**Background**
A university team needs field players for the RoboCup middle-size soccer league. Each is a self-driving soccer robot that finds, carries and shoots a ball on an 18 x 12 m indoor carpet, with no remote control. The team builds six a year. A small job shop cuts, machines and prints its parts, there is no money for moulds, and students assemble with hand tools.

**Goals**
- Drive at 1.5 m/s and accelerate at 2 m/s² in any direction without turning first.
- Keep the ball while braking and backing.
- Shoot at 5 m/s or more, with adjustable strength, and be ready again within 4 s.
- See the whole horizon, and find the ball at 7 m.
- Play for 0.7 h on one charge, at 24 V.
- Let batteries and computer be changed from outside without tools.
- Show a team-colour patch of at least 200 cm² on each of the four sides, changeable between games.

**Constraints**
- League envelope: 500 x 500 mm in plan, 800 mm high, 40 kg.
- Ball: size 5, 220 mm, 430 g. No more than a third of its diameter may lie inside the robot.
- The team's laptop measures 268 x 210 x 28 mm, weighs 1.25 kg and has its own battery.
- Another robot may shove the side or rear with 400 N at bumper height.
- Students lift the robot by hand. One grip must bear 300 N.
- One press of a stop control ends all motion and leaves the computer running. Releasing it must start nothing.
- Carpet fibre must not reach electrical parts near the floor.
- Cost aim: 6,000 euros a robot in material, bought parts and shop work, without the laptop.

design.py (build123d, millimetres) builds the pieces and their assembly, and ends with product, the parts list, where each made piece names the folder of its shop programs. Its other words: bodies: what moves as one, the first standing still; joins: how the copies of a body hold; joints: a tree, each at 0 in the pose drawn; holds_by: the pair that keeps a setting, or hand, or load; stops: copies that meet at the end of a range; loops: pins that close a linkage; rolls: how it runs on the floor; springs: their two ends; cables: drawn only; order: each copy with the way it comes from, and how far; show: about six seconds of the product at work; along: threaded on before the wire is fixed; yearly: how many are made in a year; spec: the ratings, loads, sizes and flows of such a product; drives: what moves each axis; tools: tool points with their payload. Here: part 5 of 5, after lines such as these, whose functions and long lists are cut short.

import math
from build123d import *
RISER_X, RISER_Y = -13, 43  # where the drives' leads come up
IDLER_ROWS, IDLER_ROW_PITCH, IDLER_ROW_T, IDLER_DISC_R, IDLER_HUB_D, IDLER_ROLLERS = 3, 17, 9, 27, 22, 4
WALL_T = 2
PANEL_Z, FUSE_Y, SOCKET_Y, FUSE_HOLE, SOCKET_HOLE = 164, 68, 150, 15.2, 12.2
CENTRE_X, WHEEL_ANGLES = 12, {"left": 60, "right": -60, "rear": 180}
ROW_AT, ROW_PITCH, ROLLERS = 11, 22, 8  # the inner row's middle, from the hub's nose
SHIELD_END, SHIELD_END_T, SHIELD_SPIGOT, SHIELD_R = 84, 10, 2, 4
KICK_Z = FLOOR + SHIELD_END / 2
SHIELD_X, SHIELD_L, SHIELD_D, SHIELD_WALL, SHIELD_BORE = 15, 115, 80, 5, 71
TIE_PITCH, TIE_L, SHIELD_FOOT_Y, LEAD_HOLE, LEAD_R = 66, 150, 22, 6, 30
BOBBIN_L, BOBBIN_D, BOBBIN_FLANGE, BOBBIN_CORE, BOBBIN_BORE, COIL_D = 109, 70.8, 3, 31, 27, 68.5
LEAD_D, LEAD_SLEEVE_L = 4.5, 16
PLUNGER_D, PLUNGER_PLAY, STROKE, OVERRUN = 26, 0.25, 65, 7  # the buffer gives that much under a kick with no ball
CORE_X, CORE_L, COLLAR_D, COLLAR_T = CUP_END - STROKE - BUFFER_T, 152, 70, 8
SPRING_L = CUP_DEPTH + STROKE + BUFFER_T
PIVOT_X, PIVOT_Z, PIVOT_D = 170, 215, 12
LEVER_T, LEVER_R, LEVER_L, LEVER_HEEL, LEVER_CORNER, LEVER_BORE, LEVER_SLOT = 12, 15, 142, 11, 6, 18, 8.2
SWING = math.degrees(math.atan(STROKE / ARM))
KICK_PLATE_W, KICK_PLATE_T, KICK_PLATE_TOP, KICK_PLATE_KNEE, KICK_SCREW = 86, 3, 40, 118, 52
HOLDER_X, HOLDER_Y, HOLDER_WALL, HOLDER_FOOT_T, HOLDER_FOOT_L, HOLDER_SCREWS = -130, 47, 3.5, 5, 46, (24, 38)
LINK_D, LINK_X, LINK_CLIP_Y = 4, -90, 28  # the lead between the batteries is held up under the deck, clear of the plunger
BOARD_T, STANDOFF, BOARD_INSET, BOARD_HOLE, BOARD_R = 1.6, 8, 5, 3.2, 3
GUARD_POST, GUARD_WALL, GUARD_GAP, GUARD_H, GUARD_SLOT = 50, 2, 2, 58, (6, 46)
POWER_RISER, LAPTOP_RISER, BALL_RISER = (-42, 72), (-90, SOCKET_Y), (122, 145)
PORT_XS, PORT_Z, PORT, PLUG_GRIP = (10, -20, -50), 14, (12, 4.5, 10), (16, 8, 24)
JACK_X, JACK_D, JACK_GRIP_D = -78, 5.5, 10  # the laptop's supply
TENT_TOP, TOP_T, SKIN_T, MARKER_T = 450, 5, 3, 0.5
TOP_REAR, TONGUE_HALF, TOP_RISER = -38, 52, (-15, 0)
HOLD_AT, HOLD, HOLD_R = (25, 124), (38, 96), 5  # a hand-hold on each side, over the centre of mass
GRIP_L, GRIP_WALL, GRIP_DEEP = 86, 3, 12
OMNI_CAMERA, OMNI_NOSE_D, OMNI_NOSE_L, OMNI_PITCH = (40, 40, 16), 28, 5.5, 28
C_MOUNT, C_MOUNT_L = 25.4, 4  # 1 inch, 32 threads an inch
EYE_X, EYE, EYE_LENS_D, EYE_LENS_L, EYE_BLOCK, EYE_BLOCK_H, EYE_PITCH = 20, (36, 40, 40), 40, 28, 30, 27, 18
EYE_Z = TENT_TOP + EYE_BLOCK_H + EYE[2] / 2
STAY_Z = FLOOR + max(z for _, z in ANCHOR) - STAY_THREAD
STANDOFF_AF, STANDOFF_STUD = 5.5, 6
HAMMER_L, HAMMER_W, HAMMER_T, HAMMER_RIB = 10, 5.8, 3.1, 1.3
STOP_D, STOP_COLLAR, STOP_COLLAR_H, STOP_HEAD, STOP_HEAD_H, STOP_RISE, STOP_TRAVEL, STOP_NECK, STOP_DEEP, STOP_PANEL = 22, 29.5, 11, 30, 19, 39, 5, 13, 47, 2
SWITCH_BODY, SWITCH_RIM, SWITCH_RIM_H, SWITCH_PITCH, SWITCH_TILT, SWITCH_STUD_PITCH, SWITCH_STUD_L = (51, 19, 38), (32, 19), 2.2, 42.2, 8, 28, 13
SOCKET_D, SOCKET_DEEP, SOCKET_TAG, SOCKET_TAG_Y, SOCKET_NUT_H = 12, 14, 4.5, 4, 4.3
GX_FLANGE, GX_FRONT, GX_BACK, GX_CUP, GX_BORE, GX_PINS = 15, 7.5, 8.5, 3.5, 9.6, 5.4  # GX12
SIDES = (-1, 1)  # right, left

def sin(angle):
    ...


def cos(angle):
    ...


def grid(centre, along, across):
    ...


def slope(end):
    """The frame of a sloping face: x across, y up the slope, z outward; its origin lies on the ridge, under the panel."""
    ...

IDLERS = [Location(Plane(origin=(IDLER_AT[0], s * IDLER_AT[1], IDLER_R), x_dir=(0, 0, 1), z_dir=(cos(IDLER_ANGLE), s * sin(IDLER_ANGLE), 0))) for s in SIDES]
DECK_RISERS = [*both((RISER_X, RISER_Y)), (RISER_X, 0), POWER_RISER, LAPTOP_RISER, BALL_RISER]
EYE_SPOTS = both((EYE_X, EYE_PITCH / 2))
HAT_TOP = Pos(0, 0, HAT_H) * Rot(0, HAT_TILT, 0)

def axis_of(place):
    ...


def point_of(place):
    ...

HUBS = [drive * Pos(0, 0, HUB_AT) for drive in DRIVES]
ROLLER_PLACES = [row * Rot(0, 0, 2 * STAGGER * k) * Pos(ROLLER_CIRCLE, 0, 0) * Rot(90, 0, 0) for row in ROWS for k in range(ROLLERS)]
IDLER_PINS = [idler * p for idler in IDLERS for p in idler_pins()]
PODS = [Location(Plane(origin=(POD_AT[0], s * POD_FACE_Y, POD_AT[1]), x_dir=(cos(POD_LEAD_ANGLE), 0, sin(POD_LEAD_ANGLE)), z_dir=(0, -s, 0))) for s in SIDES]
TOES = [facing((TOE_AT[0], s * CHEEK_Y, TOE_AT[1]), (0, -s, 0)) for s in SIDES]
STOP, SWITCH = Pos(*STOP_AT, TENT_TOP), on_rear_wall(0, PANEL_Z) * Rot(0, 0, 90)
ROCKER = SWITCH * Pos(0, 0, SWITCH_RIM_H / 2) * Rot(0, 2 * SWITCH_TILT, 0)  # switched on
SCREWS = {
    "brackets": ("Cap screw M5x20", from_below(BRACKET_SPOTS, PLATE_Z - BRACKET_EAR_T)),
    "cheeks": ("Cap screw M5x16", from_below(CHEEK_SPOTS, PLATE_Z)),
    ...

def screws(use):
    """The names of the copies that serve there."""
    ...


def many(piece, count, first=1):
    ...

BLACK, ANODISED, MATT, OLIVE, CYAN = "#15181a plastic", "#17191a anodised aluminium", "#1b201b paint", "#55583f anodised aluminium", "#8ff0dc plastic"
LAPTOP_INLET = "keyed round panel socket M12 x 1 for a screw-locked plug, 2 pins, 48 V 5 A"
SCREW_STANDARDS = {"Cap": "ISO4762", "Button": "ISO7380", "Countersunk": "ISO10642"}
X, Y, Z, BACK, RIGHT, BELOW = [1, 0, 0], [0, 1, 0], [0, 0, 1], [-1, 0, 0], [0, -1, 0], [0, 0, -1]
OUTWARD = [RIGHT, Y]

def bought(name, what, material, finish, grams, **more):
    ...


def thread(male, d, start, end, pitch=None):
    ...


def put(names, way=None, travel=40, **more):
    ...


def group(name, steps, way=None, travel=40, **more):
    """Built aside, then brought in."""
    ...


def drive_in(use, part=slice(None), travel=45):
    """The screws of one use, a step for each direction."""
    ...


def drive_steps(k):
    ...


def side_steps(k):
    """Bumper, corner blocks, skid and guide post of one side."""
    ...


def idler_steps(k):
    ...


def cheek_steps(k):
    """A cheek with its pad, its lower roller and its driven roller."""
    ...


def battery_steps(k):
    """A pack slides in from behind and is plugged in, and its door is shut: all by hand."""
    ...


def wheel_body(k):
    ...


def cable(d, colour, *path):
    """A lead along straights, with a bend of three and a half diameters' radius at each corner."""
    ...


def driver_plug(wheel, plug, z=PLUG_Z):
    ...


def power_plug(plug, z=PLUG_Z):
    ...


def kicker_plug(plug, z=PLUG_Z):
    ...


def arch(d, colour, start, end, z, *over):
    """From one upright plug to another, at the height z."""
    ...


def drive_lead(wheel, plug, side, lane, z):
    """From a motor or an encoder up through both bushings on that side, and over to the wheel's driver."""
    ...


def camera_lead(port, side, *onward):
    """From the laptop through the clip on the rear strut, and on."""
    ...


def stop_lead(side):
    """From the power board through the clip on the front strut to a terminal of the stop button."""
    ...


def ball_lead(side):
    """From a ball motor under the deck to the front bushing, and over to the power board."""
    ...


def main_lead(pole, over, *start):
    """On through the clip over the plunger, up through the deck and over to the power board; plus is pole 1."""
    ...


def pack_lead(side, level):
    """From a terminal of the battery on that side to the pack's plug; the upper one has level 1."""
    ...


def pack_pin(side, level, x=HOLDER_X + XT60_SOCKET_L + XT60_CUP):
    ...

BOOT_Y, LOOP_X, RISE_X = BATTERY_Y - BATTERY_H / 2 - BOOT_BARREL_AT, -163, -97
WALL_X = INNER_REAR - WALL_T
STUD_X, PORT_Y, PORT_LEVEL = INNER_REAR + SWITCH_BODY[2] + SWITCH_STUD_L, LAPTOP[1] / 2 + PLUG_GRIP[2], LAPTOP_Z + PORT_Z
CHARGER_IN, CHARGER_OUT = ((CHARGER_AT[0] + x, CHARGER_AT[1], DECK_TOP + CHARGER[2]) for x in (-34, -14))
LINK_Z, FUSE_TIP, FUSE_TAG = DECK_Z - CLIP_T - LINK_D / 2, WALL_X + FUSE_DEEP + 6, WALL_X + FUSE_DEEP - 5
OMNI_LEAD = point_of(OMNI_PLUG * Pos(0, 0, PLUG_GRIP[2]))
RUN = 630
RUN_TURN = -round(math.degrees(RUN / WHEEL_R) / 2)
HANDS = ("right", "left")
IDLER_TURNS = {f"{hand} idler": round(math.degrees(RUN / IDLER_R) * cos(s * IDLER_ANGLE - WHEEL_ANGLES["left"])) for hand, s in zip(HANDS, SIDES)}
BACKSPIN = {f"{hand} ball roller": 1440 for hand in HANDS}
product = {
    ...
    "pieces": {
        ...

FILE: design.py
        **bought("Laptop socket", LAPTOP_INLET, "zinc", "nickel", 6, threads=[thread(True, SOCKET_D, (0, 0, -WALL_T), (0, 0, GX_FRONT), 1)]),
        **bought("Laptop socket nut", LAPTOP_INLET, "brass", "nickel", 1, threads=[thread(False, SOCKET_D, (0, 0, 0), (0, 0, 2), 1)]),
        **bought("Laptop plug", "DC barrel plug 5.5 x 2.5, moulded on its lead", "PVC", BLACK, 6),
        **bought("Laptop", "laptop computer, 12 inch, with its own battery and wireless network", "ABS", "#b9bcc0 plastic", 1250),
        **bought("Laptop strap", "hook-and-loop strap 25 mm", "fabric", "black fabric", 14, flexible=True),
        **bought("USB plug", "USB-A plug, moulded on its lead", "PVC", BLACK, 8), **bought("Camera plug", "IEEE 1394 plug, moulded on its lead", "PVC", "grey plastic", 8),
        **bought("Omni camera", "IEEE 1394 colour camera, flat case, C mount, 2 W", "aluminium", BLACK, 55,
                 threads=[thread(False, C_MOUNT, (0, 0, OMNI_NOSE_L), (0, 0, OMNI_NOSE_L - 6), 0.794), *(thread(False, 3, (*p, 0), (*p, -6)) for p in grid((0, 0), OMNI_PITCH, OMNI_PITCH))]),
        **bought("Front camera", "USB colour camera with lead, C mount, 1.5 W", "aluminium", BLACK, 90,
                 threads=[thread(False, C_MOUNT, (EYE[0] / 2, 0, 0), (EYE[0] / 2 - 6, 0, 0), 0.794), *(thread(False, 4, (0, y, -EYE[2] / 2), (0, y, 10 - EYE[2] / 2)) for _, y in EYE_SPOTS)]),
        **bought("Omni lens", "C-mount lens 12 mm, with locking screws for iris and focus", "aluminium", BLACK, 45, threads=[thread(True, C_MOUNT, (0, 0, 0), (0, 0, -C_MOUNT_L), 0.794)]),
        **bought("Front lens", "C-mount wide-angle lens 4 mm", "aluminium", "gloss black paint", 70, threads=[thread(True, C_MOUNT, (0, 0, 0), (0, 0, -C_MOUNT_L), 0.794)]),
        **bought("Rail cap", "end cap for profile 20 x 20", "pa6", BLACK, 1.4),
        **bought("Hammer nut", "hammer nut for profile 20, slot 6, M4, steel", "mild steel", "zinc steel", 1.2, threads=[thread(False, 4, (0, 0, HAMMER_RIB), (0, 0, -HAMMER_T))]),
        **bought("Deck bushing", "nylon snap bushing for a 20 mm hole, 4 mm panel", "pa6", BLACK, 0.8),
        **bought("Plate bushing", "nylon snap bushing for a 20 mm hole, 5 mm panel", "pa6", BLACK, 0.9),
        **bought("Short standoff", "male-female hexagon standoff M3 x 8 + 6, 5.5 across flats, brass", "brass", "brass", 1.8,
                 threads=[thread(True, 3, (0, 0, -0.75), (0, 0, -STANDOFF_STUD)), thread(False, 3, (0, 0, STANDOFF), (0, 0, STANDOFF - STANDOFF_STUD))]),
        **bought("Long standoff", "male-female hexagon standoff M3 x 50 + 6, 5.5 across flats, brass", "brass", "brass", 11,
                 threads=[thread(True, 3, (0, 0, -0.75), (0, 0, -STANDOFF_STUD)), thread(False, 3, (0, 0, GUARD_POST), (0, 0, GUARD_POST - STANDOFF_STUD))]),
        "Bearing inner ring": {"bought": "BEARING 6001"}, "Bearing outer ring": {"bought": "BEARING 6001"},
        "Tyre bearing inner ring": {"bought": "BEARING 6800"}, "Tyre bearing outer ring": {"bought": "BEARING 6800"},
        "Bracket dowel": {"bought": "ISO2338 4x10"}, "Housing dowel": {"bought": "ISO2338 4x10"}, "Roller pin": {"bought": "ISO2338 3x28"},
        "Cross pin washer": {"bought": "ISO7089 M8"}, "Clip washer": {"bought": "ISO7089 M4"}, "Idler washer": {"bought": "ISO7089 M6"},
        "Lock nut M6": {"bought": "ISO7040 M6"}, "Set screw": {"bought": "ISO4026 M3x8"},
        "Clinch nut M4": {"bought": "CLINCH M4"}, "Clinch nut M5": {"bought": "CLINCH M5"}, "Insert M4": {"bought": "INSERT M4x6"},
        "Lock nut M5": {"bought": "ISO7040 M5"}, "Stay nut": {"bought": "ISO4032 M2"}, "Stay washer": {"bought": "ISO7089 M2"},
        "Tie rod": {"bought": "ROD M5x150"}, "Plunger stud": {"bought": "ROD M10x35"}, "Marker screw": {"bought": "TAPPING 2.9x9.5"},
        **{size: {"bought": f"{SCREW_STANDARDS[size.split()[0]]} {size.split()[-1]}", "finish": "blackened steel"} for size, _ in SCREWS.values()},
    },
    "bodies": {
        "frame": ["Base plate-1"],
        **{f"{wheel} wheel": wheel_body(k) for k, wheel in enumerate(WHEEL_ANGLES)},
        **{f"roller {k}": [f"Roller-{k}", f"Roller bush-{k}"] for k in range(1, len(ROLLER_PLACES) + 1)},
        "plunger": ["Plunger core-1", "Plunger stud-1", "Plunger nose-1", "Plunger collar-1", *screws("collar"), "Buffer ring-1", "Cross pin-1", *many("Cross pin washer", 2), "Split pin-1"],
        "lever": ["Kick lever-1", "Lever sleeve-1", "Kick plate-1", *screws("kick plate"), *screws("kick lip")],
        **{f"{hand} idler": [f"Idler wheel-{n}"] for n, hand in enumerate(HANDS, 1)}, **{f"idler roller {k}": [f"Idler roller-{k}"] for k in range(1, len(IDLER_PINS) + 1)},
        **{f"{hand} ball roller": [f"{piece}-{n}" for piece in ("Ball motor shaft", "Tyre hub", "Tyre bearing outer ring", "Set screw", "Ball tyre")] for n, hand in enumerate(HANDS, 1)},
        **{f"{hand} lower roller": [f"Lower roller-{n}"] for n, hand in enumerate(HANDS, 1)},
        "stop head": ["Stop button head-1"], "rocker": ["Main switch rocker-1"],
    },
    "joins": [
        *([f"Roller bush-{k}", f"Roller-{k}", "press"] for k in range(1, len(ROLLER_PLACES) + 1)),
        *([f"Bracket dowel-{k + 1}", f"Motor bracket-{k // 2 + 1}", "press"] for k in range(6)),
        *([f"Bearing outer ring-{n}", f"Motor bracket-{n}", "press"] for n in (1, 2, 3)),
        *([f"Motor foam-{n}", f"Motor-{n}", "glue"] for n in (1, 2, 3)),
        *([f"Clinch nut M5-{k + 1}", f"Side bumper-{k % 2 + 1}", "press"] for k in range(4)),
        *([name, "Rear bumper-1", "press"] for name in many("Clinch nut M5", 4, 5)),
        *([name, "Base plate-1", "press"] for name in many("Clinch nut M5", 6, 9)), *([name, "Camera housing-1", "press"] for name in many("Housing dowel", 2)),
        *([name, "Deck-1", "press"] for name in many("Clinch nut M4", 4)),
        *([f"Insert M4-{k + 1}", f"Heel block-{k % 2 + 1}", "press"] for k in range(4)),  # knurled, and melted in with a hot tip
        ["Insert M4-5", "Right corner block-1", "press"], ["Insert M4-6", "Left corner block-1", "press"],
        *([f"{piece}-{n}", f"{host}-{n}", how] for n in (1, 2) for piece, host, how in (
            ("Side rubber", "Side bumper", "glue"), ("Cheek pad", "Cheek", "glue"), ("Guide sleeve", "Guide post", "glue"), ("Rail cap", "Side rail", "press"),
            ("Ball tyre", "Tyre hub", "press"), ("Tyre bearing outer ring", "Tyre hub", "press"), ("Pod cap", "Motor pod", "press"), ("Pod grommet", "Motor pod", "snap"),
            ("Battery pad", "Battery door", "glue"), ("Pull tab", "Battery", "glue"), ("Battery socket", "Socket holder", "glue"), ("Battery plug", "Battery socket", "press"))),
        *([f"Terminal boot-{k + 1}", f"Battery-{k // 2 + 1}", "press"] for k in range(4)), *([name, "Top plate-1", "glue"] for name in many("Grip", 2)),
        *([name, "Laptop shelf-1", "tie"] for name in many("Laptop strap", 2)),
        *([name, "Laptop-1", "press"] for name in ("USB plug-1", "USB plug-2", "Camera plug-1", "Laptop plug-1")), ["Camera plug-2", "Omni camera-1", "press"],  # plugged in by hand, and held by the sockets' springs
        ["Rear rubber-1", "Rear bumper-1", "glue"], ["Buffer ring-1", "Plunger collar-1", "glue"], ["Rest pad-1", "Plunger rest-1", "glue"], ["Laptop mat-1", "Laptop shelf-1", "glue"],
        # The markers hang on adhesive hook-and-loop tape, as the team colour changes between games
        ["Slope marker-1", "Front panel-1", "glue"], ["Slope marker-2", "Rear panel-1", "glue"], ["Side marker-1", "Gable-1", "glue"], ["Side marker-2", "Gable-2", "glue"],

        # The inner tube, its shade and its cap are bonded on one mandrel, which centres the mirror
        ["Inner tube-1", "Lens shade-1", "glue"], ["Inner tube-1", "Mirror cap-1", "glue"], ["Outer tube-1", "Camera housing-1", "glue"],
        ["Bobbin packing-1", "Shield end-2", "glue"], ["Lead sleeve-1", "Shield end-1", "glue"],  # with silicone adhesive
        ["Spring cup-1", "Shield end-1", "press"], ["Lever sleeve-1", "Kick lever-1", "press"],
        ["Split pin-1", "Cross pin-1", "stake"],  # its legs are bent open with pliers
        *([name, "Deck-1", "snap"] for name in many("Deck bushing", len(DECK_RISERS))),
        *([name, "Base plate-1", "snap"] for name in many("Plate bushing", 2)), ["Plate bushing-3", "Top plate-1", "snap"],
    ],
    "joints": [
        *({"name": f"{wheel} wheel", "type": "hinge", "on": "frame", "moves": f"{wheel} wheel", "at": point_of(hub), "axis": axis_of(hub)} for wheel, hub in zip(WHEEL_ANGLES, HUBS)),
        {"name": "kick", "type": "slide", "on": "frame", "moves": "plunger", "at": [SHIELD_X, 0, KICK_Z], "axis": X, "range": [0, STROKE]},
        {"name": "lever", "type": "hinge", "on": "frame", "moves": "lever", "at": [PIVOT_X, 0, PIVOT_Z], "axis": RIGHT, "range": [0, round(SWING, 1)]},
        *({"name": f"roller {k + 1}", "type": "hinge", "on": f"{list(WHEEL_ANGLES)[k // (2 * ROLLERS)]} wheel", "moves": f"roller {k + 1}", "at": point_of(p), "axis": axis_of(p)} for k, p in enumerate(ROLLER_PLACES)),
        *({"name": f"{hand} idler", "type": "hinge", "on": "frame", "moves": f"{hand} idler", "at": point_of(p), "axis": axis_of(p)} for hand, p in zip(HANDS, IDLERS)),
        *({"name": f"idler roller {k + 1}", "type": "hinge", "on": f"{HANDS[k // (IDLER_ROWS * IDLER_ROLLERS)]} idler", "moves": f"idler roller {k + 1}", "at": point_of(p), "axis": axis_of(p)} for k, p in enumerate(IDLER_PINS)),
        *({"name": f"{hand} {roller}", "type": "hinge", "on": "frame", "moves": f"{hand} {roller}", "at": point_of(p), "axis": Y}
          for roller, places in (("ball roller", PODS), ("lower roller", TOES)) for hand, p in zip(HANDS, places)),
        {"name": "stop", "type": "slide", "on": "frame", "moves": "stop head", "at": point_of(STOP), "axis": BELOW, "range": [0, STOP_TRAVEL], "holds_by": ["Stop button head-1", "Stop button body-1"]},  # it latches in, and a twist lets it out
        {"name": "main switch", "type": "hinge", "on": "frame", "moves": "rocker", "at": point_of(ROCKER), "axis": list(Plane(ROCKER).y_dir), "range": [-2 * SWITCH_TILT, 0], "holds_by": ["Main switch rocker-1", "Main switch-1"]},
    ],
    "stops": [{"joint": "kick", "at": 0, "between": ["Plunger collar-1", "Rest pad-1"]}, {"joint": "kick", "at": STROKE, "between": ["Buffer ring-1", "Spring cup-1"]}],
    "loops": [{"between": ["lever", "plunger"], "type": "slot", "at": [PIVOT_X, 0, KICK_Z], "axis": Y, "along": Z}],
    "springs": [{"copy": "Return spring-1", "from": ["frame", [CORE_X + SPRING_L, 0, KICK_Z]], "to": ["plunger", [CORE_X, 0, KICK_Z]]}],
    "drives": [
        # 177 mN m at 6 A through 19:1 at 81%; the driver holds the current to 12 A. The speed is that with no load
        *({"joint": f"{wheel} wheel", "by": [f"Gearhead-{n}", f"Gear shaft-{n}"], "rated": 2.7, "peak": 5.5, "speed": 2400, "brake": False} for n, wheel in enumerate(WHEEL_ANGLES, 1)),
        # 11 mN m at 0.4 A through 6.6:1 at 85%; 1 A for a moment. The tyres run at 2.4 m/s with no load, and each draws the ball in with 3 N
        *({"joint": f"{hand} ball roller", "by": [f"Ball motor-{n}", f"Ball motor shaft-{n}"], "rated": 0.06, "peak": 0.15, "speed": 6900, "brake": False} for n, hand in enumerate(HANDS, 1)),
        # It works in pulses only: 483 N at 45 A, which sends the ball off at 6 m/s. At 3 A, which the coil's heat would allow for good, it pulls with 5 N
        # at rest, 14 N at half stroke and 25 N near the end; the least of these is its rating, and doesn't lift the plunger off its rest
        {"joint": "kick", "by": ["Coil-1", "Plunger core-1"], "rated": 5, "peak": 483, "speed": 7200, "brake": False},
    ],
    "tools": [{"on": "Kick plate-1", "at": [PIVOT_X + LEVER_R + KICK_PLATE_T, 0, 110], "payload_kg": 0.43}],  # the ball rolls on the floor and is pushed, not carried
    # Rails
    #   24 V battery: two 12 V 7 Ah in series, each on an XT60 plug, through the 30 A fuse and the 50 A main switch to the power board; charged through the right rear socket and its 5 A fuse
    #   24 V control: through a 1.1 A resetting fuse to the stop button and the power board's converter
    #   24 V live: through the stop button and a latch that only the operator's start command sets; it feeds the relays' coils, the drivers' gates and the kicker's optocouplers
    #   24 V drives: from the power board's two 30 A relays, by way of a charging resistor; at rest it lies on a brake resistor. 6 A a driver (12 A peak) on a 15 A fuse each, 2 A for the charger on 5 A,
    #     0.8 A (2 A peak) for both ball motors on a 1.1 A resetting fuse
    #   200 V: from the charger to the kicker board's 12 x 560 uF, which are dumped when the live rail falls; 45 A pulses of up to 25 ms
    #   5 V: a converter on the power board and on each driver, 0.5 A
    #   laptop: it runs on its own battery and feeds both cameras; its mains adapter plugs into the left rear socket
    # Loads and inputs
    #   each motor: its driver's bridge, by the red 2 x 1.5 mm2 lead; each encoder: its driver, by the grey shielded lead. Both leads unplug at the drive
    #   ball motors: one MOSFET on the power board chops both, each by its own black 2 x 0.5 mm2 lead and keyed plug; the right one is wired the other way round. They need no encoder
    #   coil: the kicker board's MOSFET, by the orange lead; fired by the power board through an optocoupler
    #   stop button: the power board's live rail; drivers: the RS-485 chain from the power board, which hangs on the laptop's USB; the last driver's outgoing socket stays empty
    #   omni camera: IEEE 1394; front camera: USB. There are no holding brakes and no fans
    "cables": [
        *(pack_lead(side, level) for side in SIDES for level in SIDES),
        cable(LINK_D, "black", pack_pin(-1, -1), pack_pin(-1, -1, LINK_X), (LINK_X, -HOLDER_Y, LINK_Z), (LINK_X, HOLDER_Y, LINK_Z), pack_pin(1, -1, LINK_X), pack_pin(1, -1)),
        cable(3.5, "red", pack_pin(1, 1), pack_pin(1, 1, RISE_X), (RISE_X, FUSE_Y, PANEL_Z), (FUSE_TIP, FUSE_Y, PANEL_Z)),
        cable(3.5, "red", (FUSE_TAG, FUSE_Y - 6.5, PANEL_Z), (FUSE_TAG, 48, PANEL_Z), (STUD_X - 8, 32, PANEL_Z), (STUD_X - 8, SWITCH_STUD_PITCH / 2 + 4.5, PANEL_Z)),
        main_lead(1, 234, (STUD_X, -SWITCH_STUD_PITCH / 2, PANEL_Z), (-115, -SWITCH_STUD_PITCH / 2, PANEL_Z)),
        main_lead(-1, 228, pack_pin(-1, 1), pack_pin(-1, 1, RISE_X), (RISE_X, 5 - HOLDER_Y, PANEL_Z)),
        *(stop_lead(side) for side in SIDES), *(ball_lead(side) for side in SIDES),
        cable(2, "black", (WALL_X + SOCKET_DEEP + SOCKET_TAG, -SOCKET_Y - SOCKET_TAG_Y, PANEL_Z), (-104, -SOCKET_Y - SOCKET_TAG_Y, PANEL_Z), (-104, -60, PANEL_Z), (-104, -60, pack_pin(-1, 1)[2]),
              (-111, -HOLDER_Y - LINK_D / 2, pack_pin(-1, 1)[2])),
        cable(2, "red", (WALL_X + SOCKET_DEEP + SOCKET_TAG, -SOCKET_Y, PANEL_Z), (FUSE_TAG, -SOCKET_Y, PANEL_Z), (FUSE_TAG, -FUSE_Y - 6.5, PANEL_Z)),
        cable(3.5, "red", (FUSE_TIP, -FUSE_Y, PANEL_Z), (-120, -FUSE_Y, PANEL_Z), (-120, -30, PANEL_Z + 6), (-120, 2, PANEL_Z + 6), (STUD_X, SWITCH_STUD_PITCH / 2, PANEL_Z)),
        cable(3.5, "grey", (WALL_X + GX_BACK + GX_CUP, SOCKET_Y, PANEL_Z), (*LAPTOP_RISER, PANEL_Z), (*LAPTOP_RISER, 215), (JACK_X, 174, 250), (JACK_X, 174, PORT_LEVEL), (JACK_X, PORT_Y, PORT_LEVEL)),
        drive_lead("left", "motor", 1, (2, 4), 226), drive_lead("left", "encoder", 1, (2, -4), 238),
        drive_lead("right", "motor", -1, (2, -4), 226), drive_lead("right", "encoder", -1, (2, 4), 238),
        drive_lead("rear", "motor", 1, (-3, -2), 226), drive_lead("rear", "encoder", -1, (-3, 2), 232),
        arch(4.5, "black", power_plug("left"), driver_plug("left", "supply"), 244),
        arch(4.5, "black", power_plug("rear"), driver_plug("rear", "supply"), 250),
        arch(4.5, "black", power_plug("right"), driver_plug("right", "supply"), 250),
        arch(3.5, "black", power_plug("charger"), CHARGER_IN, 256),
        arch(3.5, "orange", CHARGER_OUT, kicker_plug("charge"), 225, (-4, -36)),
        arch(3, "blue", power_plug("kicker"), kicker_plug("trigger"), 222, (34, 86), (0, 86), (0, 36)),
        arch(3, "blue", power_plug("bus"), driver_plug("left", "bus in"), 216, (16, 84), (-60, 88)),
        arch(3, "blue", driver_plug("left", "bus out"), driver_plug("rear", "bus in"), 216),
        arch(3, "blue", driver_plug("rear", "bus out"), driver_plug("right", "bus in"), 216),
        cable(LEAD_D, "orange", (SHIELD_X + SHIELD_SPIGOT + BOBBIN_FLANGE, 0, KICK_Z + LEAD_R), (RISER_X, 0, KICK_Z + LEAD_R), (RISER_X, 0, 222), kicker_plug("coil", 222), kicker_plug("coil")),
        cable(4, "black", (PORT_XS[0], PORT_Y, PORT_LEVEL), (PORT_XS[0], 178, PORT_LEVEL), (PORT_XS[0], 178, 240), power_plug("usb", 240), power_plug("usb")),
        camera_lead(PORT_XS[1], -1, (TOP_RISER[0] + 1.5, 3, 385), (TOP_RISER[0] + 1.5, 3, EYE_Z), (EYE_X - EYE[0] / 2, 3, EYE_Z)),
        camera_lead(PORT_XS[2], 1, (TOP_RISER[0] - 2.5, -2, 392), (TOP_RISER[0] - 2.5, -2, 464), (OMNI_LEAD[0] - 15, 0, 502), (OMNI_LEAD[0] - 15, 0, OMNI_LEAD[2]), OMNI_LEAD),
    ],
    "order": [
        put("Base plate-1"), put(many("Clinch nut M5", 6, 9), Z), put(many("Plate bushing", 2), Z, 20),
        *group("solenoid", [
            put("Shield end-1"), put("Lead sleeve-1", BACK), put("Spring cup-1", BACK),
            *group("coil", [put("Bobbin-1"), put("Coil-1", in_place="wound")], X, 40), put("Shield tube-1", X, 130),
            *group("front end", [put("Shield end-2"), put("Front bush-1", X), *drive_in("front bush"), put("Bobbin packing-1", BACK)], X, 30),
            put(many("Tie rod", 4), X, 160), put(many("Lock nut M5", 4), BACK), put(many("Lock nut M5", 4, 5), X),
            *group("plunger", [put("Plunger core-1"), put("Plunger stud-1", X), put("Plunger nose-1", X), put("Plunger collar-1", BACK), *drive_in("collar"),
                               put("Buffer ring-1", X, 290), put("Return spring-1", X, 290)], BACK, 240)], Z, 60),
        *drive_in("shield"),
        *group("rest", [put("Plunger rest-1"), put("Rest pad-1", X)], Z, 80), *drive_in("plunger rest"),
        *(step for k in range(3) for step in drive_steps(k)), *drive_in("brackets", travel=70),
        put("Encoder cover-1", BELOW, 70), *drive_in("encoder cover", travel=70),
        *group("rear bumper", [put("Rear bumper-1"), put(many("Clinch nut M5", 4, 5), BELOW, 70), put("Rear rubber-1", BACK)], BELOW, 90),
        *side_steps(0), *side_steps(1), put(many("Corner post", 4), Z),
        *(step for use in ("side bumpers", "rear bumper", "posts", "heels", "corner blocks", "guide posts") for step in drive_in(use, travel=90)),
        *idler_steps(0), *idler_steps(1), *cheek_steps(0),
        *group("lever", [put("Kick lever-1"), put("Lever sleeve-1", RIGHT), put("Kick plate-1", X), *drive_in("kick lip"), *drive_in("kick plate"), put("Lever shaft-1", Y, 120),
                         put("Lever spacer-1", RIGHT, 80), put("Lever spacer-2", Y, 80)], X, 100),
        put("Cross pin washer-2", Y), put("Cross pin-1", Y), put("Cross pin washer-1", RIGHT, 15), put("Split pin-1", Z, 20),
        *cheek_steps(1), *drive_in("cheeks", travel=80), *drive_in("lever shaft"),
        put(many("Battery tray", 2), Z), put(many("Battery strap", 2), Z, 80), *drive_in("battery straps", travel=80),
        *(step for n in (1, 2) for step in group(f"holder {n}", [put(f"Socket holder-{n}"), put(f"Battery socket-{n}", BACK)], Z, 80)), *drive_in("socket holders", travel=80),
        *(step for k, hand in enumerate(("Right", "Left")) for step in group(f"wall {k + 1}", [
            put(f"{hand} wall-1"), put(f"Stay anchor-{k + 1}", OUTWARD[k]), *drive_in("anchors", slice(2 * k, 2 * k + 2))], OUTWARD[k], 120)),
        *drive_in("side walls"), *drive_in("wall returns"),
        *(step for n in (1, 2) for step in group(f"rail {n}", [
            put(f"Side rail-{n}"), put([f"Hammer nut-{n + k}" for k in (0, 2, 4)], BACK, 310), put(f"Rail cap-{n}", X)], Z, 40)),
        *group("deck", [
            put("Deck-1"), put(many("Clinch nut M4", 4), BELOW), put(many("Deck bushing", len(DECK_RISERS)), Z), put(many("Pillar", 4), Z), *drive_in("shelf pillars"),
            put(many("Door block", 2), BELOW), *drive_in("door blocks"), put([*many("Link clip", 2), "Main lead clip-1"], BELOW), put(many("Clip washer", 3), BELOW), *drive_in("clips", slice(3))],
            path=[[0, 0, 10], [-40, 0, 0], [0, 0, 90]]),
        *drive_in("rails"), *drive_in("deck"), *drive_in("deck on cheeks"), put(many("Guide cap", 2), Z), *drive_in("guide caps"),
        *group("rear wall", [
            put("Rear wall-1"), put(["Main switch-1", "Main switch rocker-1"], X), put("Switch guard-1", BACK), *drive_in("main switch"),
            put(["Fuse holder-1", "Charge fuse holder-1"], BACK, 60), put("Laptop socket-1", X), put("Laptop socket nut-1", BACK),
            put(["Charge socket-1", "Charge socket contacts-1"], BACK), put([*many("Fuse holder nut", 2), "Charge socket nut-1"], X, 50)], path=[[0, 0, 4.2], [-100, 0, 0]]),
        *drive_in("rear wall"), put("Wheel guard-1", path=[[0, 0, 12], [-60, 0, 0]]), *drive_in("wheel guard", travel=20),
        put(many("Short standoff", 20), Z), put([*many("Driver board", 3), "Power board-1", "Kicker board-1", "Capacitor charger-1"], Z, 110), *drive_in("boards"), *drive_in("charger"),
        put(many("Long standoff", 4), Z), put("Capacitor guard-1", Z, 110), *drive_in("guard"),
        put("Laptop shelf-1", Z), *drive_in("shelf"), put("Laptop mat-1", Z),
        *(step for k, name in enumerate(many("Front strut", 2) + many("Rear strut", 2)) for step in group(f"strut {k + 1}", [
            put(name), put(f"Strut foot-{k + 1}", OUTWARD[1 - k % 2]), *drive_in("struts", slice(k, k + 1))], OUTWARD[k % 2], 60)), *drive_in("feet"),
        put(["Camera clip-1", "Stop lead clip-1"], RIGHT), put(many("Clip washer", 2, 4), RIGHT), *drive_in("clips", slice(3, 5)),
        *group("head", [
            put("Top plate-1"), put("Plate bushing-3", Z), put(many("Grip", 2), path=[[GRIP_DEEP + 2, 0, 0], [0, 0, 30]]),
            put(["Stop button body-1", "Stop button head-1"], Z), put("Stop button nut-1", BELOW), put("Stop button contacts-1", BELOW),
            put(["Camera block-1", *many("Pillar", 2, 5), *many("Stand upright", 2)], Z), *drive_in("stand"),
            *group("front camera", [put("Front camera-1"), put("Front lens-1", X)], Z, 90), *drive_in("front camera", travel=60),
            *group("omni unit", [
                put("Platform-1"), put("Omni camera-1", BELOW), *drive_in("omni camera"), put("Omni lens-1", Z),
                *group("mirror unit", [
                    put("Camera housing-1"), put(many("Housing dowel", 2), BELOW), put("Lens shade-1", Z), *drive_in("lens shade", travel=60), put("Inner tube-1", Z),
                    *group("mirror", [put("Mirror cap-1"), put("Mirror-1", BELOW), put("Needle-1", BELOW), *drive_in("needle")], Z, 70)], Z, 90),
                *drive_in("housing"), put("Camera plug-2", BACK), put("Outer tube-1", Z, 140)], Z, 40),
            *drive_in("platform")], Z, 40),
        *drive_in("top plate"), put("Gable-1", RIGHT), put("Gable-2", Y),
        put("Front panel-1", [cos(45), 0, sin(45)], 120), *drive_in("front panel"), *drive_in("gables"), put("Hood-1", [cos(45), 0, sin(45)], 80), *drive_in("hood"),
        put("Slope marker-1", axis_of(slope("front"))), put("Side marker-1", RIGHT), put("Side marker-2", Y),
        # The stays are screwed into their anchors before the hat goes on; the lower nut draws the hat onto its tube, and the upper one locks it
        put(many("Stay", 2), Z, TENT_TOP - STAY_Z + 10),
        *group("hat", [put("Hat-1"), put("Top marker-1", axis_of(HAT_TOP)), put(many("Marker screw", 4), axis_of(HAT_TOP))], Z, 60),
        put(many("Stay washer", 2), Z, 15), put(many("Stay nut", 2), Z, 15), put(many("Stay nut", 2, 3), Z, 15),
        # What is changed between games goes in last, from behind and without tools
        *battery_steps(0), *battery_steps(1),
        put("Laptop-1", path=[[0, 0, 10], [-300, 0, 0]]), put(many("Laptop strap", 2), in_place="tied"), put(["USB plug-1", "USB plug-2", "Camera plug-1", "Laptop plug-1"], Y, 15),
        *group("rear panel", [put("Rear panel-1"), put("Slope marker-2", axis_of(slope("rear")))], BACK, 120), put(many("Thumb screw", 4, 3), axis_of(slope("rear")), 20),
    ],
    # It runs in any direction. Along the left wheel's rim, the other two wheels turn back at half the speed and their rollers take up the rest.
    "rolls": {"along": [round(v, 5) for v in (sin(WHEEL_ANGLES["left"]), -cos(WHEEL_ANGLES["left"]), 0)], "wheels": [["left wheel", *many("Roller", 2 * ROLLERS)]]},
    "show": [
        {"move": {"roll": RUN, "right wheel": RUN_TURN, "rear wheel": RUN_TURN, **IDLER_TURNS, **BACKSPIN}, "seconds": 2},
        {"move": {"kick": STROKE}, "seconds": 0.3}, {"move": {"kick": 0}, "seconds": 0.8},
        {"move": {"kick": STROKE}, "seconds": 0.3}, {"move": {"kick": 0}, "seconds": 0.6},
        {"move": {"roll": 0, "right wheel": 0, "rear wheel": 0, **dict.fromkeys(IDLER_TURNS, 0)}, "seconds": 2},
    ],
    "spec": {
        "grams": 30000,
        "size": [None, None, 790], "volts": 24, "run_hours": 0.7,
        "loads": [{"on": "Side rubber-1", "newtons": 400, "way": Y}, {"on": "Rear rubber-1", "newtons": 400, "way": X},  # another robot's shove
                  {"on": "Top plate-1", "newtons": 300, "way": Z, "at": [HOLD_AT[0] - HOLD[0] / 2, HOLD_AT[1], TENT_TOP - TOP_T]}],  # lifted by one hand-hold
    },
}
